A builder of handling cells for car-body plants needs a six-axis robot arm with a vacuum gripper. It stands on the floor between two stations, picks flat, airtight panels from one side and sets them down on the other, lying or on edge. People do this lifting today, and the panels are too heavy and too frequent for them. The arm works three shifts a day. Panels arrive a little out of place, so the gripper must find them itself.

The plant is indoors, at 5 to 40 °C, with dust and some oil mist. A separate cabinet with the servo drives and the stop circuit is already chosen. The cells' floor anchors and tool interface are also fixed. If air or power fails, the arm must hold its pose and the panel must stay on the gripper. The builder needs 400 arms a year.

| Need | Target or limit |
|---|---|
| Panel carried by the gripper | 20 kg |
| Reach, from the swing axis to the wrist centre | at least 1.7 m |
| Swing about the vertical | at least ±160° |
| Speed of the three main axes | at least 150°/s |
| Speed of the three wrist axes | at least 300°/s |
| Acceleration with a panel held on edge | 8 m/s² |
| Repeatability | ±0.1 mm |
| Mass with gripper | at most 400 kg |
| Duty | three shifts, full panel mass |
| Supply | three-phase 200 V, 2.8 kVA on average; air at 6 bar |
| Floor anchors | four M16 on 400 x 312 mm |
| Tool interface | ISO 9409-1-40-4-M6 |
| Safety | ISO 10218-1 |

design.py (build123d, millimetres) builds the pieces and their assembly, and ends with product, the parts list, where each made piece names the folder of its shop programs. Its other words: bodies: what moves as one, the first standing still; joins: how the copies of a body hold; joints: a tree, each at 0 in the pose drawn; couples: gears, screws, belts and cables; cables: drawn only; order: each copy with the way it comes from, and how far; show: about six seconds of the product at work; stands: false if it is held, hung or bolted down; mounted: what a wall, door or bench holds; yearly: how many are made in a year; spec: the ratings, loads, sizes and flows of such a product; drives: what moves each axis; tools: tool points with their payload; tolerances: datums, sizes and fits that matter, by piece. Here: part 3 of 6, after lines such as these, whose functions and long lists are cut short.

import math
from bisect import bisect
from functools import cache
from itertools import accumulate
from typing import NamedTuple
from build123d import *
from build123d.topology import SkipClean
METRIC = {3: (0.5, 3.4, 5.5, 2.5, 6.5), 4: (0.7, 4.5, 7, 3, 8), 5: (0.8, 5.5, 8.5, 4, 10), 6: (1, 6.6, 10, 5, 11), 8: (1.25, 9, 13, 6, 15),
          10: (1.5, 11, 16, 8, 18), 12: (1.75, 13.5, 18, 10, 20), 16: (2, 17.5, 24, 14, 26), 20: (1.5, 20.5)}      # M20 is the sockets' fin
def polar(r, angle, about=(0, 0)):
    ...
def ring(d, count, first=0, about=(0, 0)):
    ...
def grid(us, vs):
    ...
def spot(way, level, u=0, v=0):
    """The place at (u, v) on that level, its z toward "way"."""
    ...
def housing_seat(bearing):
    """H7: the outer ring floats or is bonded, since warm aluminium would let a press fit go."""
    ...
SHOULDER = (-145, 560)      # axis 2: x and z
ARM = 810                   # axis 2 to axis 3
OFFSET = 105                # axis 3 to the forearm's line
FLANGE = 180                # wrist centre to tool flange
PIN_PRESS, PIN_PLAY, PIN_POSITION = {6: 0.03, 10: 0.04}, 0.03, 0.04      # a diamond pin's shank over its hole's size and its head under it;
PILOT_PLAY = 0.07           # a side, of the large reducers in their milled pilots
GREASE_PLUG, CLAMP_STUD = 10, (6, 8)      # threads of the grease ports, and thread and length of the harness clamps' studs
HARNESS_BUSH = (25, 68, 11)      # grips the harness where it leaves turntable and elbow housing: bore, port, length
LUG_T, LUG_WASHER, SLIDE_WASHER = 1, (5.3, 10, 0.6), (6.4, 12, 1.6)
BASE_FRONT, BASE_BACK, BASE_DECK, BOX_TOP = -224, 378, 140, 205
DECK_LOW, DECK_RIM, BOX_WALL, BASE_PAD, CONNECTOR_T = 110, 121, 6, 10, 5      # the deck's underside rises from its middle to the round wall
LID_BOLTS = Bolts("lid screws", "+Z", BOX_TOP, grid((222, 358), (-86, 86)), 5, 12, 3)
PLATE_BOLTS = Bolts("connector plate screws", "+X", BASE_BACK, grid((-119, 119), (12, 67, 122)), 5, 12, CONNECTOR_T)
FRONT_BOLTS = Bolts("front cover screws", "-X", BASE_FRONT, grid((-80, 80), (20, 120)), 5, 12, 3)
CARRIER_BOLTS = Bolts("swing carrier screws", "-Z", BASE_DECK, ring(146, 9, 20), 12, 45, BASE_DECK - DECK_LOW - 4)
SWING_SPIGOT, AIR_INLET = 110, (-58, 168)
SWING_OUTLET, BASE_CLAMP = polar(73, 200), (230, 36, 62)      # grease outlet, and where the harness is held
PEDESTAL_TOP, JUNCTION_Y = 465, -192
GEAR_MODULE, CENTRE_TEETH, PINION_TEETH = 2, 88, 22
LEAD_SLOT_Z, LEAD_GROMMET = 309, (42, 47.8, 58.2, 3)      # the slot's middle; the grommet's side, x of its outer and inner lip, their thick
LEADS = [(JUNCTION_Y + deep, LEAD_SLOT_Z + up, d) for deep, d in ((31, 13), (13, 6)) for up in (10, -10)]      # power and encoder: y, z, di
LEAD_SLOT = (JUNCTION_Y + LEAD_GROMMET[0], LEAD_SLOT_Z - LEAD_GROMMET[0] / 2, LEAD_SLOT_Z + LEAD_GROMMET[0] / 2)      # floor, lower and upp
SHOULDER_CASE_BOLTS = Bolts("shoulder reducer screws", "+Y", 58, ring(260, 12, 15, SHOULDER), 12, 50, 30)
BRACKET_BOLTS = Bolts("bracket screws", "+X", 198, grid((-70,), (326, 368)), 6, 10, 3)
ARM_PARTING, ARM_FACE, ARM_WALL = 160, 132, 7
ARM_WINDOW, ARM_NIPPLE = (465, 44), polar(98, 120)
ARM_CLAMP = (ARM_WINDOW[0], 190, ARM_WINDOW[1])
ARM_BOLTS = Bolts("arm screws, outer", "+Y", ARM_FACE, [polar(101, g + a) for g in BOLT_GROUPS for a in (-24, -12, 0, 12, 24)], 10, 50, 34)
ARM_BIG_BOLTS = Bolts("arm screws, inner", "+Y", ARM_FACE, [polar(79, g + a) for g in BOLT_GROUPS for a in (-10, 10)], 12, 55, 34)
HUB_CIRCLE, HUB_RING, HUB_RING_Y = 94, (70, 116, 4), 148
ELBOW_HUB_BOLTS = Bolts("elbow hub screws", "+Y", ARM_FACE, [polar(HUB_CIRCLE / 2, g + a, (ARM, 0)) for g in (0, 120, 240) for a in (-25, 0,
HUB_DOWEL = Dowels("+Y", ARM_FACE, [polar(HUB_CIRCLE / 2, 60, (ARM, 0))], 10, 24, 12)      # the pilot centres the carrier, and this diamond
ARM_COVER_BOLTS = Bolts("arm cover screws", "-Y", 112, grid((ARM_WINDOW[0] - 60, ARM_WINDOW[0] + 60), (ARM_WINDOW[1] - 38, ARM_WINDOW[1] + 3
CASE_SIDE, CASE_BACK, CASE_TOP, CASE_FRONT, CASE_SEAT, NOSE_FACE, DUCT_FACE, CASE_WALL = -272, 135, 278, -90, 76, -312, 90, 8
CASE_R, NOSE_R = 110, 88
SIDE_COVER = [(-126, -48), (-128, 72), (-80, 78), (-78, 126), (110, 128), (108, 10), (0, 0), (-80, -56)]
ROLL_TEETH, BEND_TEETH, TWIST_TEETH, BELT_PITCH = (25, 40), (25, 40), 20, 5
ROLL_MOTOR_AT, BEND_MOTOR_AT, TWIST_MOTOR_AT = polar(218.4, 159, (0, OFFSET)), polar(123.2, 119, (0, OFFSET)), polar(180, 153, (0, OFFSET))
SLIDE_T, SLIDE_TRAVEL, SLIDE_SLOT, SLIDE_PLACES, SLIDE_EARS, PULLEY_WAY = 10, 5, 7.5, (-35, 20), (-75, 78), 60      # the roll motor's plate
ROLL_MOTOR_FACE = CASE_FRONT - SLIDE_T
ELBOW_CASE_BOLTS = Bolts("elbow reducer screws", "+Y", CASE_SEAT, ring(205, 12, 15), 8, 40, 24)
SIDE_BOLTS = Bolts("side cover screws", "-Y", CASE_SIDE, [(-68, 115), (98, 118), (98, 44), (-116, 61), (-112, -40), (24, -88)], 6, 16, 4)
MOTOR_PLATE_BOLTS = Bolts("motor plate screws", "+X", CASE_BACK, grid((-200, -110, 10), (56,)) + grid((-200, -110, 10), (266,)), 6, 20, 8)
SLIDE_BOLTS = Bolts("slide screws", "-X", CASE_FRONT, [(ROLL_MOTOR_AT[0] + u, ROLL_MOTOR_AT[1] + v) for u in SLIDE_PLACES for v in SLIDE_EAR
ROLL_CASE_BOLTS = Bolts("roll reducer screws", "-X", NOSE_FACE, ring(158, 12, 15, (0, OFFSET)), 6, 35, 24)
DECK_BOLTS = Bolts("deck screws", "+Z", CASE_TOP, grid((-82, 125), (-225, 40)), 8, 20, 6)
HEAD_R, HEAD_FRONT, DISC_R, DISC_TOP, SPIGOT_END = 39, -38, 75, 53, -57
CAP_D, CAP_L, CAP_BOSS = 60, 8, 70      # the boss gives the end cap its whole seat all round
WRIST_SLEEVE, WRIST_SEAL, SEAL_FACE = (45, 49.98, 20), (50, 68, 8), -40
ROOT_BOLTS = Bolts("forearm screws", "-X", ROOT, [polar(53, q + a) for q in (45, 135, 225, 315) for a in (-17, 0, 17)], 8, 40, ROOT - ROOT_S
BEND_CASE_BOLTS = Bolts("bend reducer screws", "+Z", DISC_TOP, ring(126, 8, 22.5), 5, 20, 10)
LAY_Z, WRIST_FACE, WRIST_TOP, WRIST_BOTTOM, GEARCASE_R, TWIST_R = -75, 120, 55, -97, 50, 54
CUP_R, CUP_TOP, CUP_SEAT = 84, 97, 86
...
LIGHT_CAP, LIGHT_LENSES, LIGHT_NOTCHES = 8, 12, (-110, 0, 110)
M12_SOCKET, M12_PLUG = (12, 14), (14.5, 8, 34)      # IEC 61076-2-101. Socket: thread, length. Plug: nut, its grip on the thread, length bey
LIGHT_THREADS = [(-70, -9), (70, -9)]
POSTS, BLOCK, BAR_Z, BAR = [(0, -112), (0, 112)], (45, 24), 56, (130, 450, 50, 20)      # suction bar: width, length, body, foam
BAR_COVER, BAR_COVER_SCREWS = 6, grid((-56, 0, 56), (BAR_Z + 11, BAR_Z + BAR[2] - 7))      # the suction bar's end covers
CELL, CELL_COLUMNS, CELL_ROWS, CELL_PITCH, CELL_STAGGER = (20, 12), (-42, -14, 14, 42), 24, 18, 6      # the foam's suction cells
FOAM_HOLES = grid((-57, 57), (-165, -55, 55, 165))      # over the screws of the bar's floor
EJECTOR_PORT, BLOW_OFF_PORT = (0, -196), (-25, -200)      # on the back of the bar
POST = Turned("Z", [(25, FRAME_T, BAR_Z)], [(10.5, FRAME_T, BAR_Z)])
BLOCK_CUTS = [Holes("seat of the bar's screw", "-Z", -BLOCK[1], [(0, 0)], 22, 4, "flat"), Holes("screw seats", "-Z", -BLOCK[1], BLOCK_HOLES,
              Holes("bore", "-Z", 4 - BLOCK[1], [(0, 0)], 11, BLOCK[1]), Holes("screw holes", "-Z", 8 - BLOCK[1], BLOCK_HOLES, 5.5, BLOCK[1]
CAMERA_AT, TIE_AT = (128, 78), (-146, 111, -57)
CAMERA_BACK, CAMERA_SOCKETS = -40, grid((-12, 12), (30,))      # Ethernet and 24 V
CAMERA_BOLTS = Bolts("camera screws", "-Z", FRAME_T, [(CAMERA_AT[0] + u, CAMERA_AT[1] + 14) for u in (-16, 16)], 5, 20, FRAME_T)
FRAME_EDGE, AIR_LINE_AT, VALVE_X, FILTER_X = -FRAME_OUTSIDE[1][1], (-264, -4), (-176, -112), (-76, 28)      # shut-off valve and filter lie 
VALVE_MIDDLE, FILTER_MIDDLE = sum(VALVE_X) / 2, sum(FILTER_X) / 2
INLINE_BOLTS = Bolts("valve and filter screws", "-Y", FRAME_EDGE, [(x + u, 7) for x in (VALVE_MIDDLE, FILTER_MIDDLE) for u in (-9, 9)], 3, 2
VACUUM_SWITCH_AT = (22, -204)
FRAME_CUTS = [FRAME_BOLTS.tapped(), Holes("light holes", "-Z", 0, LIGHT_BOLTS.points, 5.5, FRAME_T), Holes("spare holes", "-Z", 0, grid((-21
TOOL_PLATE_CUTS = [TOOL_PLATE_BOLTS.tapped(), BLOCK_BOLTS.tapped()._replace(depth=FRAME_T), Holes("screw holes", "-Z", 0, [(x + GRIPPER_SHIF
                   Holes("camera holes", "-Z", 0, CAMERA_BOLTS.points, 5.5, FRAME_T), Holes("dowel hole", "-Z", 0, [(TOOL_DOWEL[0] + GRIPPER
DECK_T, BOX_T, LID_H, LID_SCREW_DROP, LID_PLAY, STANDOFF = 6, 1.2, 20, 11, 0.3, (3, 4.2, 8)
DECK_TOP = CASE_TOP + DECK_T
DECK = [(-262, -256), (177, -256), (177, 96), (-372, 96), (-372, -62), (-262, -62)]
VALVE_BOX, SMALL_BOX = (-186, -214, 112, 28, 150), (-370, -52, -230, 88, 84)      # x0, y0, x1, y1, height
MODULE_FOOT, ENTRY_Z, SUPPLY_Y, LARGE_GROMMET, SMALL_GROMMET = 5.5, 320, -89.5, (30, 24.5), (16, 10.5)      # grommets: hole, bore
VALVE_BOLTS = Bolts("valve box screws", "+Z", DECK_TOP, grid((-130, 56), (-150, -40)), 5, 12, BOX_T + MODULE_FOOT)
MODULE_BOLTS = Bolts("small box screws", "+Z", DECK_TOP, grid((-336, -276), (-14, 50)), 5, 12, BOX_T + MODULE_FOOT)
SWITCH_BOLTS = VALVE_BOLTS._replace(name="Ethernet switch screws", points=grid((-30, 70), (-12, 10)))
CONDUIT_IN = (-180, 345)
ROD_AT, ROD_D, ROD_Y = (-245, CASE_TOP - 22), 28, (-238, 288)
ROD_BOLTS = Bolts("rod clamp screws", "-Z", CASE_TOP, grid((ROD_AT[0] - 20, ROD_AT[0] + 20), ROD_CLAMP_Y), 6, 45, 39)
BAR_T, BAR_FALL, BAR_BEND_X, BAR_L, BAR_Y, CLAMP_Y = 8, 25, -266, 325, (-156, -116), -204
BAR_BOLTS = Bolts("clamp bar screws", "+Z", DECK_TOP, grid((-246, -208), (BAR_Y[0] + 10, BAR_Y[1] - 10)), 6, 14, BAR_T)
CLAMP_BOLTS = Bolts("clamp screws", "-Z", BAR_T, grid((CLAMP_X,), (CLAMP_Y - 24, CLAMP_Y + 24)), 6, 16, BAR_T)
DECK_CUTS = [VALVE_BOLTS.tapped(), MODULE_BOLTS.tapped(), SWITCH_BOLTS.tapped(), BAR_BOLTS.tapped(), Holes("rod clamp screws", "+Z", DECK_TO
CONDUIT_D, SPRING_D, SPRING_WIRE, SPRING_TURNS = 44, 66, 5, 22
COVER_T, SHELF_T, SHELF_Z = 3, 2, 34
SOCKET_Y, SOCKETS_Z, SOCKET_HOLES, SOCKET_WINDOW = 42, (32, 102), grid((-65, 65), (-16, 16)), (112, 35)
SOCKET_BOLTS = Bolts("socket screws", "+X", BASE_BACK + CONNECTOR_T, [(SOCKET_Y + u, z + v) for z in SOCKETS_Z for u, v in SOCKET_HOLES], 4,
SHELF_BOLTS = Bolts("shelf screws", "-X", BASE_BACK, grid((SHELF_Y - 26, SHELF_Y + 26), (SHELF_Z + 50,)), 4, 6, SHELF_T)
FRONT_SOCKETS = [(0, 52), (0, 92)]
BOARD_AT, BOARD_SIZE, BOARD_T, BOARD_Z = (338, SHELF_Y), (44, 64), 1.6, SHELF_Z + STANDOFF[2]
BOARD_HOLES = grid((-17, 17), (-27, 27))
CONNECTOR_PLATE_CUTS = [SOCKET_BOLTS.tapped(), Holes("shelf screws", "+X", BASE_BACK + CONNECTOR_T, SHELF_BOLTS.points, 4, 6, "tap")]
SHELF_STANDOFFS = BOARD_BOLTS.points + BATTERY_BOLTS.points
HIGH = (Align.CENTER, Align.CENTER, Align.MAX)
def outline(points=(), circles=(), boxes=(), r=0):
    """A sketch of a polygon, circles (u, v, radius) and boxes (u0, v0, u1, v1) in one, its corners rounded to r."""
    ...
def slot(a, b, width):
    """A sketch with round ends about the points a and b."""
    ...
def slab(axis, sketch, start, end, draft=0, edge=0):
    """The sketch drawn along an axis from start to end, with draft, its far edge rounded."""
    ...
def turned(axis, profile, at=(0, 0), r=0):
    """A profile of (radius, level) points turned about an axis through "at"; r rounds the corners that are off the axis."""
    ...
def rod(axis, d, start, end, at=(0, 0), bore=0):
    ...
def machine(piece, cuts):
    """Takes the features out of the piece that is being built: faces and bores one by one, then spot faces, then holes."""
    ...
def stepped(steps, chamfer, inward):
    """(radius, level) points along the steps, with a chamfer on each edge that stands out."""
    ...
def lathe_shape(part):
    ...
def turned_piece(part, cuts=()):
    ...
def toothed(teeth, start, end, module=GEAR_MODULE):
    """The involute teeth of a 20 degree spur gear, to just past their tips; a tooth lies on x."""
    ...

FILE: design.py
def make_swing_pinion():
    width, depth, start = PINION_KEY
    mouth = stepped([PINION_HOLLOW], PINION.chamfer, True)[:2]
    with BuildPart() as piece:
        add(lathe_shape(PINION))
        add(rod("Z", PINION_D + 4, GEAR_Z - 2, GEAR_Z + GEAR_W + 1) - toothed(PINION_TEETH, GEAR_Z - 3, GEAR_Z + GEAR_W + 2), mode=Mode.SUBTRACT)
        add(slab("Z", outline(boxes=[(0, -width / 2, depth, width / 2)]), start, PINION.outside[-1][2]), mode=Mode.SUBTRACT)
        add(turned("Z", [(0, PINION_HOLLOW[1]), *mouth, (PINION_HOLLOW[0] / 2, PINION_HOLLOW[2]), (0, PINION_HOLLOW[2])]), mode=Mode.SUBTRACT)
        machine(piece, PINION_CUTS)
    return piece.part


def make_cable_tube():
    return turned_piece(CABLE_TUBE, [TUBE_BOLTS.clear(0)])


def make_roll_sleeve():
    return turned_piece(ROLL_SLEEVE, SLEEVE_CUTS)


def make_front_stub():
    return turned_piece(FRONT_STUB, FRONT_STUB_CUTS)


def make_rear_stub():
    return turned_piece(REAR_STUB, REAR_STUB_CUTS)

def make_cross_shaft():
    return turned_piece(CROSS_SHAFT, CROSS_SHAFT_CUTS)


def make_lay_shaft():
    return turned_piece(LAY_SHAFT, LAY_SHAFT_CUTS)


def make_shaft_bush():
    return turned_piece(SHAFT_BUSH)


def make_tool_flange():
    return turned_piece(TOOL_FLANGE, FLANGE_CUTS)


def make_post():
    return turned_piece(POST)


def make_bend_tube():
    return turned_piece(BEND_TUBE)


def make_twist_shaft():
    with BuildPart() as piece:
        add(rod("X", *TWIST_SHAFT))
        machine(piece, TWIST_SHAFT_CUTS)
    return piece.part


def make_cross_rod():
    with BuildPart() as piece:
        add(rod("Y", ROD_D, *ROD_Y, ROD_AT, ROD_D - 4))
    return piece.part


def make_guide_block():
    with BuildPart() as piece:
        Box(BLOCK[0], BLOCK[0], BLOCK[1], align=HIGH)
        fillet(piece.edges().filter_by(Axis.Z), 1)
        machine(piece, BLOCK_CUTS)
    return piece.part


# ---- Flat pieces: x_blank() is what the laser cuts
def pierced(shape, *holes):
    """The sketch less round holes (points, diameter) and other sketches."""
    with BuildSketch() as sketch:
        add(shape)
        for hole in holes:
            if isinstance(hole, tuple):
                with Locations(*hole[0]):
                    Circle(hole[1] / 2, mode=Mode.SUBTRACT)
            else:
                add(hole, mode=Mode.SUBTRACT)
    return sketch.sketch


def passing(bolts):
    return bolts.points, METRIC[bolts.m][1]


def plate(blank, axis, start, end, cuts=()):
    with BuildPart() as piece:
        add(slab(axis, blank, start, end))
        machine(piece, cuts)
    return piece.part


def quartered(quarter):
    half = quarter + [(-x, y) for x, y in quarter[::-1]]
    return half + [(-x, -y) for x, y in half]


def base_lid_blank():
    return pierced(outline(boxes=[(210, -98, 370, 98)], r=8), passing(LID_BOLTS))


def make_base_lid():
    return plate(base_lid_blank(), "Z", BOX_TOP, BOX_TOP + COVER_T)


def front_cover_blank():
    return pierced(outline(boxes=[(-92, 8, 92, 131)], r=5), passing(FRONT_BOLTS), (FRONT_SOCKETS, 20.5))


def make_front_cover():
    return plate(front_cover_blank(), "X", BASE_FRONT - COVER_T, BASE_FRONT)


def connector_plate_blank():
    w, h = SOCKET_WINDOW
    windows = [outline(boxes=[(SOCKET_Y - w / 2, z - h / 2, SOCKET_Y + w / 2, z + h / 2)], r=3) for z in SOCKETS_Z]
    return pierced(outline(boxes=[(-130, 3, 130, 131)], r=5), passing(PLATE_BOLTS), *windows)


def make_connector_plate():
    return plate(connector_plate_blank(), "X", BASE_BACK, BASE_BACK + CONNECTOR_T, CONNECTOR_PLATE_CUTS)


def arm_cover_blank():
    u, v = ARM_WINDOW
    return pierced(outline(boxes=[(u - 70, v - 48, u + 70, v + 48)], r=8), passing(ARM_COVER_BOLTS), ([ARM_CLAMP[::2]], 6.6))


def make_arm_cover():
    return plate(arm_cover_blank(), "Y", ARM_COVER_BOLTS.level - ARM_COVER_BOLTS.grip, ARM_COVER_BOLTS.level)


def side_cover_blank():
    return pierced(outline(SIDE_COVER, r=8) + Circle(CASE_R - 4), passing(SIDE_BOLTS))


def make_side_cover():
    return plate(side_cover_blank(), "Y", CASE_SIDE - SIDE_BOLTS.grip, CASE_SIDE)


def motor_plate_blank():
    with BuildSketch() as slots:      # the motors slide to tension their belts
        for at in (BEND_MOTOR_AT, TWIST_MOTOR_AT):
            along = math.degrees(math.atan2(at[1] - OFFSET, at[0]))
            with Locations(at):
                SlotCenterToCenter(4, WRIST_SERVO.pilot + 0.4, rotation=along)
            with Locations(*ring(WRIST_SERVO.circle, 4, 45, at)):
                SlotCenterToCenter(3, 6.6, rotation=along)
    return pierced(outline(boxes=[(-266, 46, 72, 276)], r=16), passing(MOTOR_PLATE_BOLTS), slots.sketch, ([(0, OFFSET)], REAR_BEARING[1] - 3))


def make_motor_plate():
    return plate(motor_plate_blank(), "X", CASE_BACK, CASE_BACK + MOTOR_PLATE_T, MOTOR_PLATE_CUTS)


def motor_slide_blank():
    (y, z), half = ROLL_MOTOR_AT, ROLL_SERVO.flange / 2
    shape = outline(boxes=[(y - half, z - half, y + half, z + half), (y + SLIDE_PLACES[0] - 14, z + SLIDE_EARS[0] - 11, y + SLIDE_PLACES[1] + 14, z + SLIDE_EARS[1] + 11)], r=6)
    return pierced(shape, ([ROLL_MOTOR_AT], ROLL_SERVO.pilot - 3), *(slot((u - SLIDE_TRAVEL / 2, v), (u + SLIDE_TRAVEL / 2, v), SLIDE_SLOT) for u, v in SLIDE_BOLTS.points))


def make_motor_slide():
    return plate(motor_slide_blank(), "X", ROLL_MOTOR_FACE, CASE_FRONT, SLIDE_CUTS)


def clamp_ring_blank():
    return pierced(outline(circles=[(ARM, 0, HUB_RING[1] / 2)]), ([(ARM, 0)], HUB_RING[0]), passing(ELBOW_HUB_BOLTS))


def make_clamp_ring():
    return plate(clamp_ring_blank(), "Y", HUB_RING_Y, HUB_RING_Y + HUB_RING[2])


def wrist_cover_blank():
    return pierced(outline(ring(2 * GEARCASE_R + 4, 8, 22.5), r=13), passing(WRIST_COVER_BOLTS))


def make_wrist_cover():
    return plate(wrist_cover_blank(), "Z", WRIST_BOTTOM - WRIST_COVER_BOLTS.grip, WRIST_BOTTOM)


def twist_plate_blank():
    return pierced(outline(circles=[(0, 0, TWIST_R)], boxes=[(-41, -102, 41, 0)], r=7), ([(0, 0)], TWIST_PILOT - 3))


def make_twist_plate():
    return plate(twist_plate_blank(), "X", WRIST_FACE, WRIST_FACE + TWIST_PLATE_T, TWIST_PLATE_CUTS)


def gripper_frame_blank():
    return pierced(outline(quartered(FRAME_OUTSIDE), r=6), outline(quartered(FRAME_WINDOW), r=10), (quartered(FRAME_HOLES), 26))


def make_gripper_frame():
    return plate(gripper_frame_blank(), "Z", 0, FRAME_T, FRAME_CUTS)


def tool_plate_blank():
    return pierced(outline(TOOL_PLATE, r=6), (POSTS, 12), ([(70, -90), (70, 90), (128, -78)], 30))


def make_tool_plate():
    return plate(tool_plate_blank(), "Z", 0, FRAME_T, TOOL_PLATE_CUTS)


def deck_blank():
    return pierced(outline(DECK, r=8), passing(DECK_BOLTS), outline(boxes=[(-105, -125, 30, -65)], r=20))


def make_deck():
    return plate(deck_blank(), "Z", CASE_TOP, DECK_TOP, DECK_CUTS)


# ---- Bent pieces. A flange stands on an edge of the flat base: it runs outward along its x, and is drawn from the end of the bend
class Flange(NamedTuple):
    edge: tuple      # the middle of the edge
    outward: float
    width: float
    angle: float
    shape: Sketch


class Bent(NamedTuple):
    place: Location
    t: float
    radius: float
    base: Sketch
    flanges: list


def leg(length, width, *holes):
    return pierced(outline(boxes=[(0, -width / 2, length, width / 2)]), *holes)


def folded(sheet):
    t, r = sheet.t, sheet.radius
    with BuildPart() as flat:
        extrude(sheet.base, t, (0, 0, 1))
        for flange in sheet.flanges:
            edge, pivot = Pos(*flange.edge) * Rot(0, 0, flange.outward), t + r if flange.angle > 0 else -r
            hinge = Axis((0, 0, pivot), (0, -1 if flange.angle > 0 else 1, 0))
            cut_face = Plane.YZ * outline(boxes=[(-flange.width / 2, 0, flange.width / 2, t)])
            add(edge * revolve(cut_face, hinge, abs(flange.angle), mode=Mode.PRIVATE))
            add(edge * extrude(flange.shape, t, (0, 0, 1), mode=Mode.PRIVATE).rotate(hinge, abs(flange.angle)))
    with BuildPart() as piece:
        add(sheet.place * flat.part)
    return piece.part


def tray(place, length, width, height, holes, wall_holes):
    """A box of four flanges; wall_holes: for each flange its holes (height above the underside, place along the edge, diameter)."""
    bend = 2.5 * BOX_T
    a, b = length / 2 - bend, width / 2 - bend
    sides = [((a, 0), 0, 2 * b - 4), ((-a, 0), 180, 2 * b - 4), ((0, b), 90, 2 * a - 4), ((0, -b), 270, 2 * a - 4)]
    corners = [outline(boxes=[(x - 2, y - 2, x + 2, y + 2)]) for x, y in grid((-a, a), (-b, b))]
    return Bent(place, BOX_T, bend - BOX_T, pierced(outline(boxes=[(-a, -b, a, b)]), *corners, *holes),
                [Flange(*side, 90, leg(height - bend, side[2], *(([(h - bend, s)], d) for h, s, d in wall))) for side, wall in zip(sides, wall_holes)])


def lid_screws(box):
    return [side * ((box[2] - box[0]) / 2 - 36) for side in (-1, 1)]


def box_sheet(box, screw_holes, entries, reliefs=()):
    x0, y0, x1, y1, height = box
    x, y = (x0 + x1) / 2, (y0 + y1) / 2
    pilots = [(height - LID_SCREW_DROP, s, STANDOFF[1]) for s in lid_screws(box)]
    floor = [([(u - x, v - y) for u, v in points], d) for points, d in ((screw_holes, 5.5), (reliefs, 9)) if points]
    return tray(Pos(x, y, DECK_TOP), x1 - x0, y1 - y0, height - 0.85, floor, [[(z - DECK_TOP, way * (v - y), d) for v, z, d in wall] for way, wall in zip((1, -1), entries)] + [pilots, pilots])


def lid_sheet(box):
    x0, y0, x1, y1, height = box
    more, holes = 2 * (BOX_T + LID_PLAY), [(LID_SCREW_DROP + BOX_T, s, 4) for s in lid_screws(box)]
    return tray(Pos((x0 + x1) / 2, (y0 + y1) / 2, DECK_TOP + height + BOX_T) * Rot(180, 0, 0), x1 - x0 + more, y1 - y0 + more, LID_H, [], [[], [], holes, holes])


def valve_box_sheet():
    return box_sheet(VALVE_BOX, VALVE_BOLTS.points + SWITCH_BOLTS.points, ([(*CONDUIT_IN, CONDUIT_D - 3.6)], [(SUPPLY_Y, ENTRY_Z, LARGE_GROMMET[0]), (0, ENTRY_Z, SMALL_GROMMET[0])]))


def small_box_sheet():
    return box_sheet(SMALL_BOX, MODULE_BOLTS.points, ([(0, ENTRY_Z, SMALL_GROMMET[0])], []), ROD_BOLTS.points[:2])


def valve_lid_sheet():
    return lid_sheet(VALVE_BOX)


def small_lid_sheet():
    return lid_sheet(SMALL_BOX)


def channel_sheet():
    half, height = CHANNEL_W / 2 - 2 * CHANNEL_T, CHANNEL_H - 2 * CHANNEL_T
    slots = [outline(boxes=[(height - 17, x - 17, height - 5, x + 17)], r=5.9) for x in CHANNEL_SLOTS]
    holes = [(x, 0) for x, y in FRAME_BOLTS.points + TOOL_PLATE_BOLTS.points if y > 0]
    return Bent(Rot(180, 0, 0), CHANNEL_T, CHANNEL_T, pierced(outline(boxes=[(-CHANNEL_L / 2, -half, CHANNEL_L / 2, half)]), (holes, 9)),
                [Flange((0, side * half), side * 90, CHANNEL_L, 90, leg(height, CHANNEL_L, *slots)) for side in (1, -1)])


def clamp_bar_sheet():
    near, far = BAR_Y
    middle, half = (near + far) / 2, (far - near) / 2
    arm = outline([(0, -half), (BAR_L, -half), (BAR_L, middle - CLAMP_Y + 38), (BAR_L - 40, middle - CLAMP_Y + 38), (BAR_L - 40, half), (0, half)])
    return Bent(Pos(0, 0, DECK_TOP), BAR_T, BAR_T, pierced(outline(boxes=[(BAR_BEND_X, near, -196, far)]), passing(BAR_BOLTS)),
                [Flange((BAR_BEND_X, middle), 180, 2 * half, -BAR_FALL, pierced(arm, ([(-x, middle - y) for x, y in CLAMP_BOLTS.points], 6.6)))])


def shelf_sheet():
    y, edge = BOARD_AT[1], BASE_BACK - 2 * SHELF_T
    upright = leg(60, 84, ([(z - SHELF_Z - 2 * SHELF_T, v - y) for v, z in SHELF_BOLTS.points], 4.5))
    return Bent(Pos(0, 0, SHELF_Z), SHELF_T, SHELF_T, pierced(outline(boxes=[(272, y - 42, edge, y + 42)]), (SHELF_STANDOFFS, STANDOFF[1])), [Flange((edge, y), 0, 84, 90, upright)])


def bracket_sheet():
    y, z = BRACKET_BOLTS.points[0][0], sum(p[1] for p in BRACKET_BOLTS.points) / 2
    wing = pierced(outline([(0, -40), (34, -40), (34, 52), (14, 64), (0, 40)]), ([(22, -20), (22, 30)], 6))
    return Bent(spot("+X", BRACKET_BOLTS.level), 3, 3, pierced(outline(boxes=[(y - 20, z - 40, y + 14, z + 40)]), passing(BRACKET_BOLTS)),
                [Flange((y - 20, z), 180, 80, 90, mirror(wing, Plane.XZ))])


def make_valve_box():
    return folded(valve_box_sheet())


def make_valve_lid():
    return folded(valve_lid_sheet())


def make_small_box():
    return folded(small_box_sheet())


def make_small_lid():
    return folded(small_lid_sheet())


def make_channel():
    return folded(channel_sheet())


def make_clamp_bar():
    return folded(clamp_bar_sheet())


def make_shelf():
    return folded(shelf_sheet())


def make_bracket():
    return folded(bracket_sheet())


def make_battery_board():
    w, h = BOARD_SIZE
    return plate(pierced(outline(boxes=[(-w / 2, -h / 2, w / 2, h / 2)]), (BOARD_HOLES, 3.2)), "Z", 0, BOARD_T)


# ---- Standard parts
@cache
def make_screw(m, length):
    head, socket = METRIC[m][2:4]
    with BuildPart() as piece:
        add(turned("Z", [(0, -length), (m / 2 - 0.4, -length), (m / 2, 0.4 - length), (m / 2, 0), (head / 2, 0), (head / 2, 0.9 * m), (head / 2 - 0.1 * m, m), (0, m)]))
        with BuildSketch(Plane.XY.offset(m)):
            RegularPolygon(socket / 2, 6, major_radius=False)
        extrude(amount=-0.55 * m, mode=Mode.SUBTRACT)
    return piece.part


@cache
def make_set_screw(m, length):
    with BuildPart() as piece:
        add(turned("Z", [(0, -length), (0.38 * m, -length), (m / 2, 0.12 * m - length), (m / 2, 0), (0, 0)]))
        with BuildSketch():
            RegularPolygon(m / 4, 6, major_radius=False)
        extrude(amount=-0.4 * length, mode=Mode.SUBTRACT)
    return piece.part


@cache
def make_dowel(d, length):
    return turned("Z", [(0, 0), (d / 2 - 0.6, 0), (d / 2, 0.6), (d / 2, length - 0.6), (d / 2 - 0.6, length), (0, length)])


def make_diamond_pin(d, length, shank):
    """A round shank, and a head that is relieved along x and bears on two lands, each a quarter of its size wide."""
    land = polar(d / 2, 90 - math.degrees(math.asin(1 / 4)))
    with BuildPart() as piece:
        add(make_dowel(d + PIN_PRESS[d], length))
        with BuildSketch(Plane.XY.offset(shank)):
            Circle(d)
            Circle((d - PIN_PLAY) / 2, mode=Mode.SUBTRACT)
            with PolarLocations(0, 2):
                Polygon((0.42 * d, 0), (land[0], -land[1]), (land[0], -d), (d, -d), (d, d), (land[0], d), land, align=None)
        extrude(amount=length - shank, mode=Mode.SUBTRACT)
    return piece.part


@cache
def make_key(width, length):
    """DIN 6885 A, its length along z."""
    return slab("X", slot((0, (width - length) / 2), (0, (length - width) / 2), width), 0, KEY_H)


@cache
def make_ring(inner, outer, height):
    return rod("Z", outer, 0, height, bore=inner)


def ball_row(size, play=0):
    """The balls of a deep groove bearing as one ring; they keep its two rings together."""
    return Pos(0, 0, size[2] / 2) * Torus((size[0] + size[1]) / 4, (size[1] - size[0]) / 7 + play, mode=Mode.PRIVATE)


def make_inner_ring(size, balls):
    plain = make_ring(size[0], size[0] + 0.32 * (size[1] - size[0]), size[2])
    return plain + ball_row(size) if balls else plain


def make_outer_ring(size, balls):
    plain = make_ring(size[0] + 0.32 * (size[1] - size[0]) + 0.5, size[1], size[2])
    return plain - ball_row(size, 0.15) if balls else plain


def make_lip_seal(size):
    """Its open side, which faces the grease, is at z = 0."""
    d, outer, h = size
    return turned("Z", [(outer / 2 + 0.1, 0), (outer / 2 + 0.1, h), (d / 2 + 1.5, h), (d / 2 - 0.4, 2), (d / 2 + 1.5, 1), (d / 2 + 3, h - 2), (outer / 2 - 2, h - 2), (outer / 2 - 2, 0)])


def make_wrist_sleeve():
    bore, d, length = WRIST_SLEEVE
    return turned("Z", [(bore / 2, 0), (d / 2 - 0.8, 0), (d / 2, 1), (d / 2, length), (bore / 2 + 0.5, length), (bore / 2, length - 0.5)])


def make_o_ring(bore):
    with BuildPart() as piece:
        Torus(bore / 2 + 1.5, 1.5)
    return piece.part


def make_end_cap():
    """Its steel cup is faced with 1 mm of rubber, which the bore squeezes by 0.15."""
    r = CAP_D / 2 + 0.15
    return turned("Z", [(0, 0), (r, 0), (r, CAP_L), (r - 1.5, CAP_L), (r - 1.5, 1.5), (0, 1.5)])


@cache
def make_nut(m, flats, height):
    with BuildPart() as piece:
        with BuildSketch():
            RegularPolygon(flats / 2, 6, major_radius=False)
            Circle(m / 2, mode=Mode.SUBTRACT)
        extrude(amount=height)
    return piece.part


def make_harness_clamp(bore, height):
    """A lined ring round x, on a stem with a stud at its foot."""
    m, length = CLAMP_STUD
    with BuildPart() as piece:
        add(turned("Z", [(0, -length), (m / 2, -length), (m / 2, 0), (5.5, 0), (5.5, height), (0, height)]))
        add(rod("X", bore + 6, -6, 6, (0, height)))
        add(rod("X", bore, -6, 6, (0, height)), mode=Mode.SUBTRACT)
    return piece.part


@cache
def make_earth_lug():
    with BuildPart() as piece:
        add(slab("Z", pierced(outline(circles=[(0, 0, 5)], boxes=[(0, -2.5, 10, 2.5)]), ([(0, 0)], LUG_WASHER[0])), 0, LUG_T))
        add(rod("X", 5.4, 7, 16, (0, 2.8)))
    return piece.part


@cache
def make_eye_bolt():
    with BuildPart() as piece:      # DIN 580 M16
        add(turned("Z", [(0, -27), (8, -27), (8, 0), (17.5, 0), (17.5, 6), (11, 13), (0, 13)]))
        with Locations((0, 0, 33)):
            Torus(24.5, 7, rotation=(90, 0, 0))
    return piece.part


def make_grease_nipple():
    with BuildPart() as piece:
        add(turned("Z", [(0, -6), (3, -6), (3, 0), (2.5, 7), (3.25, 9), (2, 12), (0, 12)]))
        with BuildSketch():
            RegularPolygon(3.6, 6, major_radius=False)
        extrude(amount=4)
    return piece.part


@cache
def make_air_coupling():
    with BuildPart() as piece:
        add(turned("Z", [(3.5, -12), (6, -12), (6, 0), (8, 0), (8, 24), (5.5, 26), (5.5, 32), (7, 33), (7, 44), (3.5, 46)]))
        add(slab("Z", pierced(outline(ring(22, 6)), ([(0, 0)], 10)), 0, 10))
    return piece.part


@cache
def make_round_socket(length):
    """A round socket, M20 x 1.5, with its cap or plug."""
    return turned("Z", [(0, -10), (10, -10), (10, 0), (15, 0), (15, 4), (13, 4), (13, 8), (16, 8), (16, 22), (13, 24), (13, length - 8), (14.5, length - 7), (14.5, length - 2), (11, length), (0, length)])


# Contacts of the six modules in a socket's frame: columns, rows, diameter
POWER_MODULES = [((0,), (-6, 6), 6), ((0,), (-6, 6), 6), ((0,), (-9, 0, 9), 4), ((0,), (-9, 0, 9), 4), ((-4, 4), range(-10, 11, 5), 2.5), ((-4, 4), range(-10, 11, 5), 2.5)]
SIGNAL_MODULES = [*5 * [((-4.5, 0, 4.5), range(-10, 11, 4), 1.6)], ((-2, 2), (-2, 2), 1.6)]


def make_multipin_socket(modules):
    contacts = [([(17 * (k - 2.5) + u, v) for u, v in grid(us, vs)], d) for k, (us, vs, d) in enumerate(modules)]
    with BuildPart() as piece:
        add(slab("Z", pierced(outline(boxes=[(-70, -21.5, 70, 21.5)], r=3), (SOCKET_HOLES, 4.5)), 0, SOCKET_BOLTS.grip))
        add(slab("Z", pierced(outline(boxes=[(-60, -20, 60, 20)], r=4), outline(boxes=[(-56, -17, 56, 17)], r=2)), SOCKET_BOLTS.grip, 27))
        add(slab("Z", pierced(outline(boxes=[(-52, -15, 52, 15)], r=2), *contacts), -18, 20))
        add(slab("Z", outline(boxes=[(x - 4, side * 21.5 - 1.5, x + 4, side * 21.5 + 1.5) for x in (-40, 40) for side in (-1, 1)]), 12, 20))      # latch pins
    return piece.part


def make_battery():
    with BuildPart() as piece:
        add(slab("Z", pierced(outline(boxes=[(-8, -40, 8, 40)], r=3), (grid((0,), (-35, 35)), 3.4)), 0, 2))
        add(slab("Z", outline(boxes=[(-16, -28, 16, 28)], r=3), 0, 18, 0, 2))
    return piece.part


# ---- Servo motors, each of stator, rotor, brake, encoder and plug
def servo_section(motor, fins):
    half, holes = motor.frame / 2, ring(motor.circle, 4, 45)
    corner = holes[0][0] - METRIC[motor.screw][2] / 2 - 2
    with BuildSketch() as sketch:
        Rectangle(motor.frame, motor.frame)
        with PolarLocations(0, 4):
            add(outline(boxes=[(corner, corner, half + 20, half + 20)], r=min(10, corner / 3)), mode=Mode.SUBTRACT)
            if fins:
                step = 2 * (corner - 8) / 9
                add(outline(boxes=[(half - 11, (k - fins / 2 + 0.2) * step, half + 1, (k - fins / 2 + 0.8) * step) for k in range(fins)]), mode=Mode.SUBTRACT)
    return sketch.sketch


@cache
def make_stator(motor):
    cut = 0.11 * motor.flange
    flange = outline(quartered([(motor.flange / 2, motor.flange / 2 - cut / 1.5), (motor.flange / 2 - cut / 1.5, motor.flange / 2)]))
    hole = motor.screw if motor is WRIST_SERVO else METRIC[motor.screw][1]
    with BuildPart() as piece:
        add(slab("Z", pierced(flange, (ring(motor.circle, 4, 45), hole)), 0, motor.flange_t))
        add(slab("Z", servo_section(motor, motor.fins), motor.flange_t, motor.frame_end))
        add(rod("Z", motor.pilot - 0.03, -4, 0))
        if motor.flange < 180:      # keyed socket for power and brake; the roll motor has a gland and flying leads
            add(rod("Y", 14 if motor is ROLL_SERVO else 20, motor.frame / 2 - 12, motor.frame / 2 + 12, (0, motor.frame_end - 22)))
        add(turned("Z", [(0, -4), (motor.shaft / 2 + 1.05, -4), (motor.shaft / 2 + 1.05, motor.flange_t + 4), (motor.frame / 4 + 0.5, motor.flange_t + 4),
                         (motor.frame / 4 + 0.5, motor.frame_end), (0, motor.frame_end)]), mode=Mode.SUBTRACT)
    return piece.part


def keyed(d, start, end, play=0.0):
    width, height = KEYS[d]
    return slab("Z", outline(boxes=[(0, -width / 2, d / 2 + height + play, width / 2)]), start, end)


@cache
def make_rotor(motor):
    r, core = motor.shaft / 2, motor.frame / 4
    with BuildPart() as piece:
        add(turned("Z", [(0, -motor.shaft_l), (r - 0.5, -motor.shaft_l), (r, 0.5 - motor.shaft_l), (r, -5), (r + 1, -5), (r + 1, motor.flange_t + 10), (core, motor.flange_t + 10),
                         (core, motor.frame_end - 6), (r, motor.frame_end - 6), (r, motor.brake_end - 2), (4, motor.brake_end - 2), (4, motor.brake_end + 10), (0, motor.brake_end + 10)]))
        add(keyed(motor.shaft, 7 - motor.shaft_l, -10))
        if motor in (SWING_SERVO, SHOULDER_SERVO, ELBOW_SERVO):      # tapped for the input gear's screw
            add(rod("Z", ELBOW_INPUT_BOLT.m, -motor.shaft_l, ELBOW_INPUT_BOLT.tapped().depth - motor.shaft_l), mode=Mode.SUBTRACT)
    return piece.part


@cache
def make_brake(motor):
    with BuildPart() as piece:
        add(slab("Z", servo_section(motor, motor.fins), motor.frame_end, motor.brake_end))
        if motor.flange < 180:
            add(turned("Z", [(motor.frame / 2 - 2, motor.brake_end), (motor.frame, motor.brake_end), (motor.frame, motor.frame_end + 6), (motor.frame / 2 + 8, motor.frame_end + 6)]), mode=Mode.SUBTRACT)
        else:      # cooling fins beside the encoder
            add(slab("Z", outline(boxes=[(side * 58 - 26, y - 2, side * 58 + 26, y + 2) for side in (-1, 1) for y in range(-36, 37, 9)]), motor.brake_end - 8, motor.brake_end), mode=Mode.SUBTRACT)
            add([Pos(*p, motor.brake_end) * make_screw(8, 10) for p in grid((-48, 48), (-50, 50))])      # tie bolts
        add(rod("Z", motor.shaft + 0.1, motor.frame_end, motor.brake_end), mode=Mode.SUBTRACT)
    return piece.part


@cache
def make_encoder(motor):
    half = motor.encoder / 2
    with BuildPart() as piece:
        add(slab("Z", outline(quartered([(half, half - 9), (half - 9, half)]), r=3), motor.brake_end, motor.encoder_end, 2, 2))
        add([rod("Z", 6, motor.encoder_end, motor.encoder_end + 2, p) for p in [(0, 0), *ring(motor.encoder - 8, 4, 45)]])
        add(rod("Y", 14, half - 4, half + 14, (0, (motor.brake_end + motor.encoder_end) / 2)))      # its keyed socket, or the gland of its lead
        if motor is SWING_SERVO:      # connector box, with the screws of its lid
            add(slab("X", outline(boxes=[(-21, motor.brake_end, 21, motor.encoder_end - 4)], r=3), half - 4, half + 44))
            add([rod("X", 5, half + 44, half + 45.5, p) for p in grid((-16, 16), (motor.brake_end + 5, motor.encoder_end - 9))])
        add(rod("Z", 8.2, motor.brake_end, motor.brake_end + 12), mode=Mode.SUBTRACT)
    return piece.part


PLUG_BEND, PLUG_L = 22, 44


@cache
def make_motor_plug(motor, turn):
    """The power socket on the frame's side, with its angled plug turned about y."""
    y = motor.frame / 2
    with BuildPart() as plug:
        with BuildLine() as way:
            FilletPolyline((0, y + 8, 0), (0, y + 16 + PLUG_BEND, 0), (0, y + 16 + PLUG_BEND, -PLUG_L), radius=PLUG_BEND)
        with BuildSketch(Plane(way.line @ 0, z_dir=(0, 1, 0))):
            Circle(16)
        sweep(path=way.line)
        add(rod("Y", 39, y + 8, y + 15))
        add(turned("Z", [(0, -PLUG_L + 8), (19, -PLUG_L + 8), (19, -PLUG_L - 6), (13, -PLUG_L - 10), (13, -PLUG_L - 22), (0, -PLUG_L - 22)], (0, y + 16 + PLUG_BEND)))
    with BuildPart() as piece:
        add(slab("Y", outline(boxes=[(-21, -21, 21, 21)], r=3), y, y + 8))
        add(plug.part.rotate(Axis.Y, turn))
    return piece.part.moved(Pos(0, 0, motor.frame_end - 22))


# ---- Reducers: case, output, bearing and input of each; z points to the output, teeth left out
def reducer_part(profile, *holes):
    """A turned profile less holes (points, diameter, from, to)."""
    with BuildPart() as piece:
        add(turned("Z", profile))
        if holes:
            add([rod("Z", d, start, end, p) for points, d, start, end in holes for p in points], mode=Mode.SUBTRACT)
    return piece.part


def centred(bolts, about=(0, 0)):
    return [(u - about[0], v - about[1]) for u, v in bolts.points]


def threaded(bolts, level, way=-1, about=(0, 0)):
    return centred(bolts, about), bolts.m, level, level + way * bolts.tapped().depth


def through(bolts, level, about=(0, 0)):
    return centred(bolts, about), METRIC[bolts.m][1], level, level + bolts.grip

THREADS = {"Swing carrier": [threaded(CARRIER_BOLTS, BASE_DECK, 1), threaded(TUBE_BOLTS, TUBE_BOLTS.level, 1)], "Swing input": [threaded(GEAR_BOLTS, GEAR_Z)],
           "Shoulder carrier": [threaded(ARM_BOLTS, ARM_FACE), threaded(ARM_BIG_BOLTS, ARM_FACE)], "Elbow carrier": [threaded(ELBOW_HUB_BOLTS, ARM_FACE, about=(ARM, 0))],
           "Elbow reducer": [threaded(ELBOW_MOTOR_BOLTS, ELBOW_MOTOR_BOLTS.level, 1)], "Roll output": [threaded(ROOT_BOLTS, 44)], "Roll input": [threaded(SLEEVE_BOLTS, -40, 1, (0, OFFSET))],
           "Bend output": [threaded(CUP_BOLTS, CUP_SEAT)], "Twist output": [threaded(FLANGE_BOLTS, -10)],
           "Swing rotor": [threaded(PINION_BOLT, PINION_BOLT.level, 1)], "Shoulder rotor": [threaded(SHOULDER_INPUT_BOLT, SHOULDER_INPUT_BOLT.level, 1)], "Elbow rotor": [threaded(ELBOW_INPUT_BOLT, ELBOW_INPUT_BOLT.level, 1)]}


def make_swing_reducer():
    r = SWING_PILOT / 2 - 0.02
    return reducer_part([(88, 152), (r, 152), (r, 160), (125, 160), (125, DRUM_SEAT), (r, DRUM_SEAT), (r, 196), (97, 196), (97, 200), (r, 200), (r, 211), (r - 1, 212), (88, 212)], through(DRUM_BOLTS, 160))


def make_swing_carrier():
    r = SWING_SPIGOT / 2 - 0.02
    return reducer_part([(36.5, 134), (r, 134), (r, BASE_DECK), (92, BASE_DECK), (92, 151), (87, 151), (87, 164), (78, 164), (78, 176), (87, 176), (87, 194), (78, 194), (78, 206),
                         (87, 206), (87, 212), (36.5, 212), (36.5, 186.1), (41, 186.1), (41, 177.9), (36.5, 177.9)], *THREADS["Swing carrier"], ([SWING_OUTLET], 6, BASE_DECK, 212))


def make_swing_input():
    r = GEAR_BORE / 2 - 0.02
    return reducer_part([(32, 178), (40.9, 178), (40.9, 186), (36.4, 186), (36.4, 213), (50, 213), (50, GEAR_Z), (r, GEAR_Z), (r, GEAR_Z + 8), (32, GEAR_Z + 8)], *THREADS["Swing input"])


def make_shoulder_reducer():
    r = 120 - PILOT_PLAY
    return reducer_part([(102, 26), (119, 26), (r, 27), (r, 44), (117.5, 44), (117.5, 48), (r, 48), (r, 58), (140, 58), (140, 88), (119, 88), (119, 103), (102, 103)],
                        through(SHOULDER_CASE_BOLTS, 58, SHOULDER))


def make_shoulder_carrier():
    r = 114 - PILOT_PLAY
    return reducer_part([(24.5, 28), (101, 28), (101, 33), (88, 33), (88, 49), (101, 49), (101, 83), (88, 83), (88, 99), (101, 99), (101, 104), (r, 104), (r, ARM_FACE - 1), (113, ARM_FACE),
                         (0, ARM_FACE), (0, 110), (24.5, 110)], *THREADS["Shoulder carrier"], ([(ARM_NIPPLE[0], -ARM_NIPPLE[1])], 4, 99, ARM_FACE))


def make_elbow_reducer():
    r = 94 - PILOT_PLAY
    return reducer_part([(55, 34), (93, 34), (r, 35), (r, 64), (91.5, 64), (91.5, 68), (r, 68), (r, CASE_SEAT), (111, CASE_SEAT), (111, 100), (94, 100), (94, 109), (78, 109), (78, 52), (55, 52)],
                        through(ELBOW_CASE_BOLTS, CASE_SEAT), *THREADS["Elbow reducer"])


def make_elbow_carrier():
    r, pin = 80 - PILOT_PLAY, [(u, -v) for u, v in centred(HUB_DOWEL, (ARM, 0))]
    return reducer_part([(18.5, 54), (77, 54), (77, 58), (66, 58), (66, 70), (77, 70), (77, 92), (66, 92), (66, 104), (77, 104), (77, 110), (r, 110), (r, ARM_FACE - 1), (79, ARM_FACE),
                         (0, ARM_FACE), (0, 112), (18.5, 112)], *THREADS["Elbow carrier"], (pin, HUB_DOWEL.d, ARM_FACE - HUB_DOWEL.deep, ARM_FACE))


def make_input_gear(motor, bolt, hub, tip):
    """Sold with the reducer; z as on its motor. It slides over the key, and a screw draws it onto the shaft's end."""
    r, end, seat, hole = motor.shaft / 2 + 0.01, bolt.level, bolt.above(bolt.grip), METRIC[bolt.m][1] / 2
    with BuildPart() as piece:
        add(turned("Z", [(r, -8), (hub / 2, -8), (hub / 2, end - 8), (13, end - 14), (13, -tip), (7, -tip), (7, seat), (hole, seat), (hole, end), (r, end)]))
        add(keyed(motor.shaft, -motor.shaft_l, -8, 0.3), mode=Mode.SUBTRACT)
    return piece.part


def make_roll_reducer():
    r = 70 - PILOT_PLAY
    return reducer_part([(62, -22), (69, -22), (r, -21), (r, 0), (85, 0), (85, 23), (84, 24), (62, 24)], through(ROLL_CASE_BOLTS, 0, (0, OFFSET)))


def make_roll_output():
    return reducer_part([(53, -18), (61, -18), (61, 6), (54, 6), (54, 20), (61, 20), (61, 25), (67, 25), (67, 44), (39.98, 44), (39.98, 47), (30.1, 47), (30.1, 22), (52.5, 22), (52.5, -4), (53, -4)], *THREADS["Roll output"])


def make_roll_input():
    return reducer_part([(23, -40), (35, -40), (35, -24), (30, -24), (30, -17), (52.4, -17), (52.4, -5), (30, -5), (30, 40), (23, 40)], *THREADS["Roll input"])


def make_bend_reducer():
    return reducer_part([(11.05, 42), (56, 42), (56.48, 42.5), (56.48, DISC_TOP), (69, DISC_TOP), (69, 63), (56.5, 63), (56.5, 78), (46, 78), (46, 48), (11.05, 48)], through(BEND_CASE_BOLTS, DISC_TOP))


def make_bend_output():
    return reducer_part([(40, 50), (45, 50), (45, 64), (41, 64), (41, 72), (45, 72), (45, 79), (39.98, 79), (39.98, CUP_SEAT), (0, CUP_SEAT), (0, 68), (39.6, 68), (39.6, 62), (40, 62)], *THREADS["Bend output"])


def make_bend_input():
    with BuildPart() as piece:
        add(turned("Z", [(0, 22), (10, 22), (10, 40), (11, 40), (11, 51), (39.5, 51), (39.5, 61), (0, 61)]))
        add(keyed(20, 25, 38))
    return piece.part


def make_twist_reducer():
    r = TWIST_PILOT / 2 - 0.02
    return reducer_part([(6.05, -56), (r, -56), (r, -50), (53.5, -50), (53.5, -38), (43, -38), (43, -21), (35, -21), (35, -47), (6.05, -47)], through(TWIST_CASE_BOLTS, -50))


def make_twist_output():
    return reducer_part([(30, -46), (34, -46), (34, -32), (30, -32), (30, -24), (34, -24), (34, -10), (12.48, -10), (12.48, -7), (0, -7), (0, -34), (29.6, -34), (29.6, -37), (30, -37)],
                        *THREADS["Twist output"], (FLANGE_DOWEL.points, FLANGE_DOWEL.d, FLANGE_DOWEL.level - OUTPUT_PIN_HOLE, FLANGE_DOWEL.level))


def make_twist_input():
    start = SPUR_X - FLANGE
    with BuildPart() as piece:
        add(turned("Z", [(0, start), (5, start), (5, start + SPUR_L), (6, start + SPUR_L), (6, -45), (29.5, -45), (29.5, -38), (0, -38)]))
        add(keyed(10, start + SPUR_KEY - KEY_L[10] / 2, start + SPUR_KEY + KEY_L[10] / 2))
    return piece.part


# ---- Catalogue gears, pulleys and belts
@cache
def make_mitre_gear(size, bore, screw):
    """A straight mitre gear, its apex at the origin; a tooth, the set screw's thread and the keyway lie on x."""
    module, teeth, face, hub, back = size
    r, s = module * teeth / 2, math.sqrt(0.5)
    cone = r / s

    def flank(h):
        roll = math.acos(min(cone * math.cos(math.radians(20)) / (cone + h), 1))
        half = (cone + h) * (math.pi * module / 4 / cone + math.tan(math.radians(20)) - math.radians(20) - math.tan(roll) + roll) - 0.06 * module
        return r * math.tan(math.pi / 4 + math.atan(h / cone)), math.degrees(half / (r + h * s))

    tooth = [flank(h * module) for h in (-1.25, 0, 1.02)]
    points = [polar(radius, 360 * k / teeth + side * a) for k in range(teeth) for side in (-1, 1) for radius, a in tooth[::-side]]
    toe = 1 - face / cone
    tip, root = (r + module * s, r - module * s), (r - 1.6 * module * s, r + 1.6 * module * s)
    with BuildPart() as piece:
        loft([Pos(0, 0, r * f) * outline([(x * f, y * f) for x, y in points]) for f in (toe - 0.1, 1.15)], ruled=True)
        add(turned("Z", [(0, root[1] * toe), (root[0] * toe, root[1] * toe), (tip[0] * toe + 0.3, tip[1] * toe - 0.3), (tip[0] + 0.3, tip[1] - 0.3), root, (0, root[1])]), mode=Mode.INTERSECT)
        add(rod("Z", hub, root[1], back))
        add(rod("Z", bore + 0.02, 0, back), mode=Mode.SUBTRACT)
        add(rod("X", screw, 0, hub, (0, MITRE_SCREW if size is SMALL_MITRE else BIG_MITRE_SCREW)), mode=Mode.SUBTRACT)
        add(keyed(bore, 0, back, 0.3), mode=Mode.SUBTRACT)
    return piece.part


def spur_rim(face, bore):
    return rod("Z", SPUR_MODULE * (SPUR_TEETH + 2), 0, face, bore=bore) & toothed(SPUR_TEETH, -1, face + 1, SPUR_MODULE)


@cache
def make_spur_gear():
    """A tooth, the set screw's thread and the keyway lie on x."""
    with BuildPart() as piece:
        add(spur_rim(SPUR_FACE, 10.02))
        add(rod("Z", SPUR_HUB, SPUR_FACE, SPUR_L, bore=10.02))
        add([keyed(10, 0, SPUR_L, 0.3), rod("X", 4, 0, SPUR_HUB, (0, SPUR_SCREW))], mode=Mode.SUBTRACT)
    return piece.part


def make_idler_gear():
    with BuildPart() as piece:
        add(spur_rim(2 * IDLER_BEARING[2], housing_seat(IDLER_BEARING)))
    return piece.part


def pulley_radius(teeth):
    return teeth * BELT_PITCH / (2 * math.pi) - 0.57


@cache
def make_pulley(teeth, bore, width, screw=3, flanged=True):
    """A 5M pulley with its keyway and a set screw's thread on x; the motor's one of a pair has the flanges."""
    r = pulley_radius(teeth)
    with BuildPart() as piece:
        add(slab("Z", pierced(outline(circles=[(0, 0, r)]), (ring(2 * r - 0.8, teeth, 180 / teeth), 3.1)), 0, width))
        if flanged:
            add([rod("Z", 2 * r + 4, z, z + 1.5) for z in (0, width - 1.5)])
        add(keyed(bore, 0, width, 0.3), mode=Mode.SUBTRACT)
        add(rod("Z", bore + 0.04, 0, width), mode=Mode.SUBTRACT)
        add(rod("X", screw, 0, r + 1, (0, width / 2)), mode=Mode.SUBTRACT)
    return piece.part


def make_belt(a, teeth_a, b, teeth_b, start, width):
    """The back of a toothed belt round two pulleys whose axes run along x."""
    span, along = math.dist(a, b), math.degrees(math.atan2(b[1] - a[1], b[0] - a[0]))
    wrap = math.degrees(math.acos((pulley_radius(teeth_a) - pulley_radius(teeth_b)) / span))
    with BuildSketch() as band:
        for more, mode in ((1.8, Mode.ADD), (0.02, Mode.SUBTRACT)):
            ra, rb = pulley_radius(teeth_a) + more, pulley_radius(teeth_b) + more
            add(outline([polar(ra, along + wrap, a), polar(rb, along + wrap, b), polar(rb, along - wrap, b), polar(ra, along - wrap, a)], [(*a, ra), (*b, rb)]), mode=mode)
    return slab("X", band.sketch, start, start + width)


# ---- Bought units of the gripper and its supply
def m12_socket():
    """Its thread ends at z = 0, and its collar reaches into the unit."""
    d, length = M12_SOCKET
    return turned("Z", [(0, -length - 14), (d / 2 + 2.5, -length - 14), (d / 2 + 2.5, 3 - length), (d / 2, 3 - length), (d / 2, 0), (0, 0)])


@cache
def make_m12_plug():
    (nut, grip, length), r = M12_PLUG, M12_SOCKET[0] / 2
    return turned("Z", [(r, -grip), (nut / 2, -grip), (nut / 2, 5), (5.5, 5), (5.5, 6), (6.5, 6), (6.5, 22), (4.5, length), (0, length), (0, 0), (r, 0)])


def make_m12_cap():
    (nut, grip, _), r = M12_PLUG, M12_SOCKET[0] / 2
    return turned("Z", [(r, -grip), (nut / 2, -grip), (nut / 2, 2), (nut / 2 - 1, 3), (0, 3), (0, 0), (r, 0)])


def on_light(side):
    return spot("-Y", -LIGHT_W / 2 - M12_SOCKET[1], side * LIGHT_SOCKET, LIGHT_SOCKET_Z)


def on_camera(socket):
    return spot("-Y", CAMERA_BACK - M12_SOCKET[1], *socket)


def seam(axis, shape, at):
    """The groove round a section where a cover meets its housing."""
    return slab(axis, offset(shape, 1, mode=Mode.PRIVATE) - offset(shape, -0.6, mode=Mode.PRIVATE), at - 0.3, at + 0.3)


LIGHT_WINDOW = (LIGHT_CAP + 2 - LIGHT_L / 2, -2, LIGHT_L / 2 - LIGHT_CAP - 2, 20)


@cache
def make_light():
    a, b = LIGHT_L / 2, LIGHT_W / 2
    shape = outline([(-b, 0), (b, 0), (b, LIGHT_H - 5), (b - 4, LIGHT_H), (-6, LIGHT_H), (-12, 18), (-b, 14)], r=2)
    seams = [seam("X", shape, side * (a - LIGHT_CAP)) for side in (-1, 1)]
    with BuildPart() as piece:
        add(slab("X", shape, -a, a))
        add(seams, mode=Mode.SUBTRACT)
        add(slab("Z", outline(boxes=[LIGHT_WINDOW], r=2), LIGHT_H - 3, LIGHT_H), mode=Mode.SUBTRACT)
        add([rod("Z", 8, LIGHT_H - 8, LIGHT_H, (x, b - 1)) for x in LIGHT_NOTCHES], mode=Mode.SUBTRACT)      # notches for the housing's screws
        add([on_light(side) * m12_socket() for side in (-1, 1)])
        add([rod("Z", 5, 0, 11, p) for p in LIGHT_THREADS], mode=Mode.SUBTRACT)
    return piece.part


@cache
def make_light_window():
    x0, y0, x1, y1 = LIGHT_WINDOW
    with BuildPart() as piece:
        add(slab("Z", outline(boxes=[LIGHT_WINDOW], r=2), LIGHT_H - 3, LIGHT_H - 1))
        with BuildSketch(Plane.XY.offset(LIGHT_H - 1)):
            with Locations((0, (y0 + y1) / 2)), GridLocations((x1 - x0) / LIGHT_LENSES, 0, LIGHT_LENSES, 1):
                Circle(9)
        extrude(amount=0.5)
    return piece.part


SUCTION_HOLES = [(x, CELL_PITCH * (row - (CELL_ROWS - 1) / 2) + CELL_STAGGER * (k % 2 - 0.5)) for k, x in enumerate(CELL_COLUMNS) for row in range(CELL_ROWS)]


def make_suction_bar():
    w, length, h, _ = BAR
    shape, end = outline(boxes=[(-w / 2, BAR_Z, w / 2, BAR_Z + h)], r=4), length / 2
    seams = [seam("Y", shape, side * (end - BAR_COVER)) for side in (-1, 1)]
    with BuildPart() as piece:
        add(slab("Y", shape, -end, end))
        add(seams, mode=Mode.SUBTRACT)
        add(slab("Y", outline(boxes=[(5 - w / 2, BAR_Z + 16, w / 2 - 5, BAR_Z + h - 4)], r=3), BAR_COVER - end, end - BAR_COVER), mode=Mode.SUBTRACT)
        with Locations(*((x, y, BAR_Z + h) for x, y in SUCTION_HOLES)):
            Hole(2, 5)
        add([slab("Y", outline(boxes=[(x - 4, BAR_Z, x + 4, BAR_Z + 6)]), -end, end) for x in (-42, 42)], mode=Mode.SUBTRACT)      # slots for nuts
        add([rod("Y", 7, side * end, side * (end + 2), p) for side in (-1, 1) for p in BAR_COVER_SCREWS])
        add([rod("Z", 10, BAR_Z, BAR_Z + 15.5, p) for p in POSTS], mode=Mode.SUBTRACT)
        add(rod("Z", 10, BAR_Z, BAR_Z + 17, VACUUM_SWITCH_AT), mode=Mode.SUBTRACT)
        for d, port in ((26, EJECTOR_PORT), (16, BLOW_OFF_PORT)):      # push-in ports for 8 mm hose
            add(rod("Z", d, BAR_Z - 24, BAR_Z, port))
            add(rod("Z", 8, BAR_Z - 24, BAR_Z + 17, port), mode=Mode.SUBTRACT)
    return piece.part


def make_foam():
    w, length, h, foam = BAR
    with BuildPart() as piece:
        with BuildSketch(Plane.XY.offset(BAR_Z + h)):
            Rectangle(w - 2, length - 2)
            with Locations(*SUCTION_HOLES):
                SlotOverall(*CELL, mode=Mode.SUBTRACT)
            with Locations(*FOAM_HOLES):
                Circle(3, mode=Mode.SUBTRACT)
        extrude(amount=foam)
    return piece.part


def make_vacuum_switch():
    return turned("Z", [(0, -8), (5, -8), (5, 0), (8, 0), (8, 24), (4, 26), (4, 32), (0, 32)])


def inline_body(ends, profile):
    """A fitting for the air hose: a round body (radius, share of its length) with push-in ends, on a block with two screw holes."""
    (start, end), (y, z) = ends, AIR_LINE_AT
    middle = (start + end) / 2
    with BuildPart() as piece:
        add(turned("X", [(4, start), *((r, start + share * (end - start)) for r, share in profile), (4, end)], AIR_LINE_AT))
        add(slab("Y", pierced(outline(boxes=[(middle - 15, z - 9, middle + 15, FRAME_T - 1)], r=2), ([p for p in INLINE_BOLTS.points if start < p[0] < end], 3.4)), FRAME_EDGE, INLINE_BOLTS.above(INLINE_BOLTS.grip)))
        add(rod("X", 8, start, end, AIR_LINE_AT), mode=Mode.SUBTRACT)
    return piece.part


def make_shut_off_valve():
    return inline_body(VALVE_X, [(5.5, 0), (5.5, 0.06), (7, 0.06), (7, 0.94), (5.5, 0.94), (5.5, 1)])


def make_valve_knob():
    z = AIR_LINE_AT[1] - 9
    with BuildPart() as piece:
        add(rod("Z", 18, z - 5, z, (VALVE_MIDDLE, AIR_LINE_AT[0])))
        add(slab("Z", slot((VALVE_MIDDLE - 6, AIR_LINE_AT[0]), (VALVE_MIDDLE + 6, AIR_LINE_AT[0]), 5), z - 5, z - 11))
    return piece.part


def make_air_filter():
    return inline_body(FILTER_X, [(6, 0), (6, 0.08), (9.5, 0.08), (9.5, 0.28), (7, 0.3), (7, 0.7), (9.5, 0.72), (9.5, 0.92), (6, 0.92), (6, 1)])


def make_camera():
    with BuildPart() as piece:
        add(slab("Z", outline(boxes=[(-30, CAMERA_BACK, 30, 36)], r=5), 0, 44, 0, 3))
        add([on_camera(socket) * m12_socket() for socket in CAMERA_SOCKETS])
        add([rod("Z", 5, 0, 11, p) for p in centred(CAMERA_BOLTS, CAMERA_AT)], mode=Mode.SUBTRACT)
    return piece.part


def make_lens():
    with BuildPart() as piece:
        add(slab("Z", pierced(outline(circles=[(0, 0, 25)]), (ring(52, 18), 4)), 44, 88))
        add(turned("Z", [(0, 84), (12, 82), (17, 88), (0, 88)]), mode=Mode.SUBTRACT)
    return piece.part


def make_module(bolts, height, stations):
    """A valve terminal, input module or Ethernet switch on its foot plate."""
    (x0, y0), (x1, y1), z = bolts.points[0], bolts.points[-1], DECK_TOP + BOX_T
    step = (x1 - x0 - 20) / stations
    with BuildPart() as piece:
        add(slab("Z", pierced(outline(boxes=[(x0 - 8, y0 - 8, x1 + 8, y1 + 8)], r=4), passing(bolts)), z, z + MODULE_FOOT))
        add(slab("Z", outline(boxes=[(x0 + 10 + k * step + 1, y0, x0 + 10 + (k + 1) * step - 1, y1) for k in range(stations)]), z + MODULE_FOOT, z + height))
    return piece.part


@cache
def make_rod_clamp():
    x, z = ROD_AT
    with BuildPart() as piece:
        add(slab("Y", pierced(outline(boxes=[(x - 28, CASE_TOP - ROD_BOLTS.grip, x + 28, CASE_TOP)], r=2), ([ROD_AT], ROD_D), outline(boxes=[(x, z - 0.5, x + 29, z + 0.5)])), -14, 14))
        add([rod("Z", 6.6, CASE_TOP - ROD_BOLTS.grip, CASE_TOP, (u, 0)) for u in (x - 20, x + 20)], mode=Mode.SUBTRACT)
    return piece.part


@cache
def make_rod_plug():
    r = ROD_D / 2
    return turned("Z", [(0, -14), (r - 2.5, -14), (r - 1.75, -11), (r - 1.75, -2), (r - 2, 0), (r, 0), (r, 4), (r - 2, 9), (r - 7, 13), (0, 14)])


@cache
def make_grommet(hole, bore):
    r = hole / 2
    return turned("Z", [(bore / 2, -6), (r - 0.5, -6), (r + 0.15, -4), (r + 0.15, 0), (r + 3, 0), (r + 3, 2), (bore / 2, 3)])


def make_lead_bush():
    with BuildPart() as piece:
        with BuildSketch():
            Circle(12.15)
            with Locations((-1.5, 0.5)):
                SlotCenterToCenter(10.8, 10, rotation=56, mode=Mode.SUBTRACT)
        extrude(amount=7)
    return piece.part


@cache
def make_harness_bush():
    bore, port, length = HARNESS_BUSH
    return turned("Z", [(bore / 2, -length), (port / 2 - 0.5, -length), (port / 2 + 0.15, 2 - length), (port / 2 + 0.15, 0), (bore / 2, 0)])


def make_junction_bush():
    """The slot and the cover squeeze it by 0.2 a side, and its two lips straddle the wall."""
    (floor, low, high), (_, outer, inner, lip) = LEAD_SLOT, LEAD_GROMMET
    with BuildPart() as piece:
        add(slab("X", outline(boxes=[(JUNCTION_Y - 0.2, low - 0.2, floor + 0.2, high + 0.2)]), outer, inner))
        add(slab("X", outline(boxes=[(JUNCTION_Y - 0.2, low - lip, floor + lip, high + lip)]), outer - lip, outer))
        add(slab("X", outline(boxes=[(JUNCTION_Y - 0.2, low - 0.2, floor + lip, high + 0.2)]), inner, inner + lip))
        add([rod("X", d, outer - lip, inner + lip, (y, z)) for y, z, d in LEADS], mode=Mode.SUBTRACT)
    return piece.part
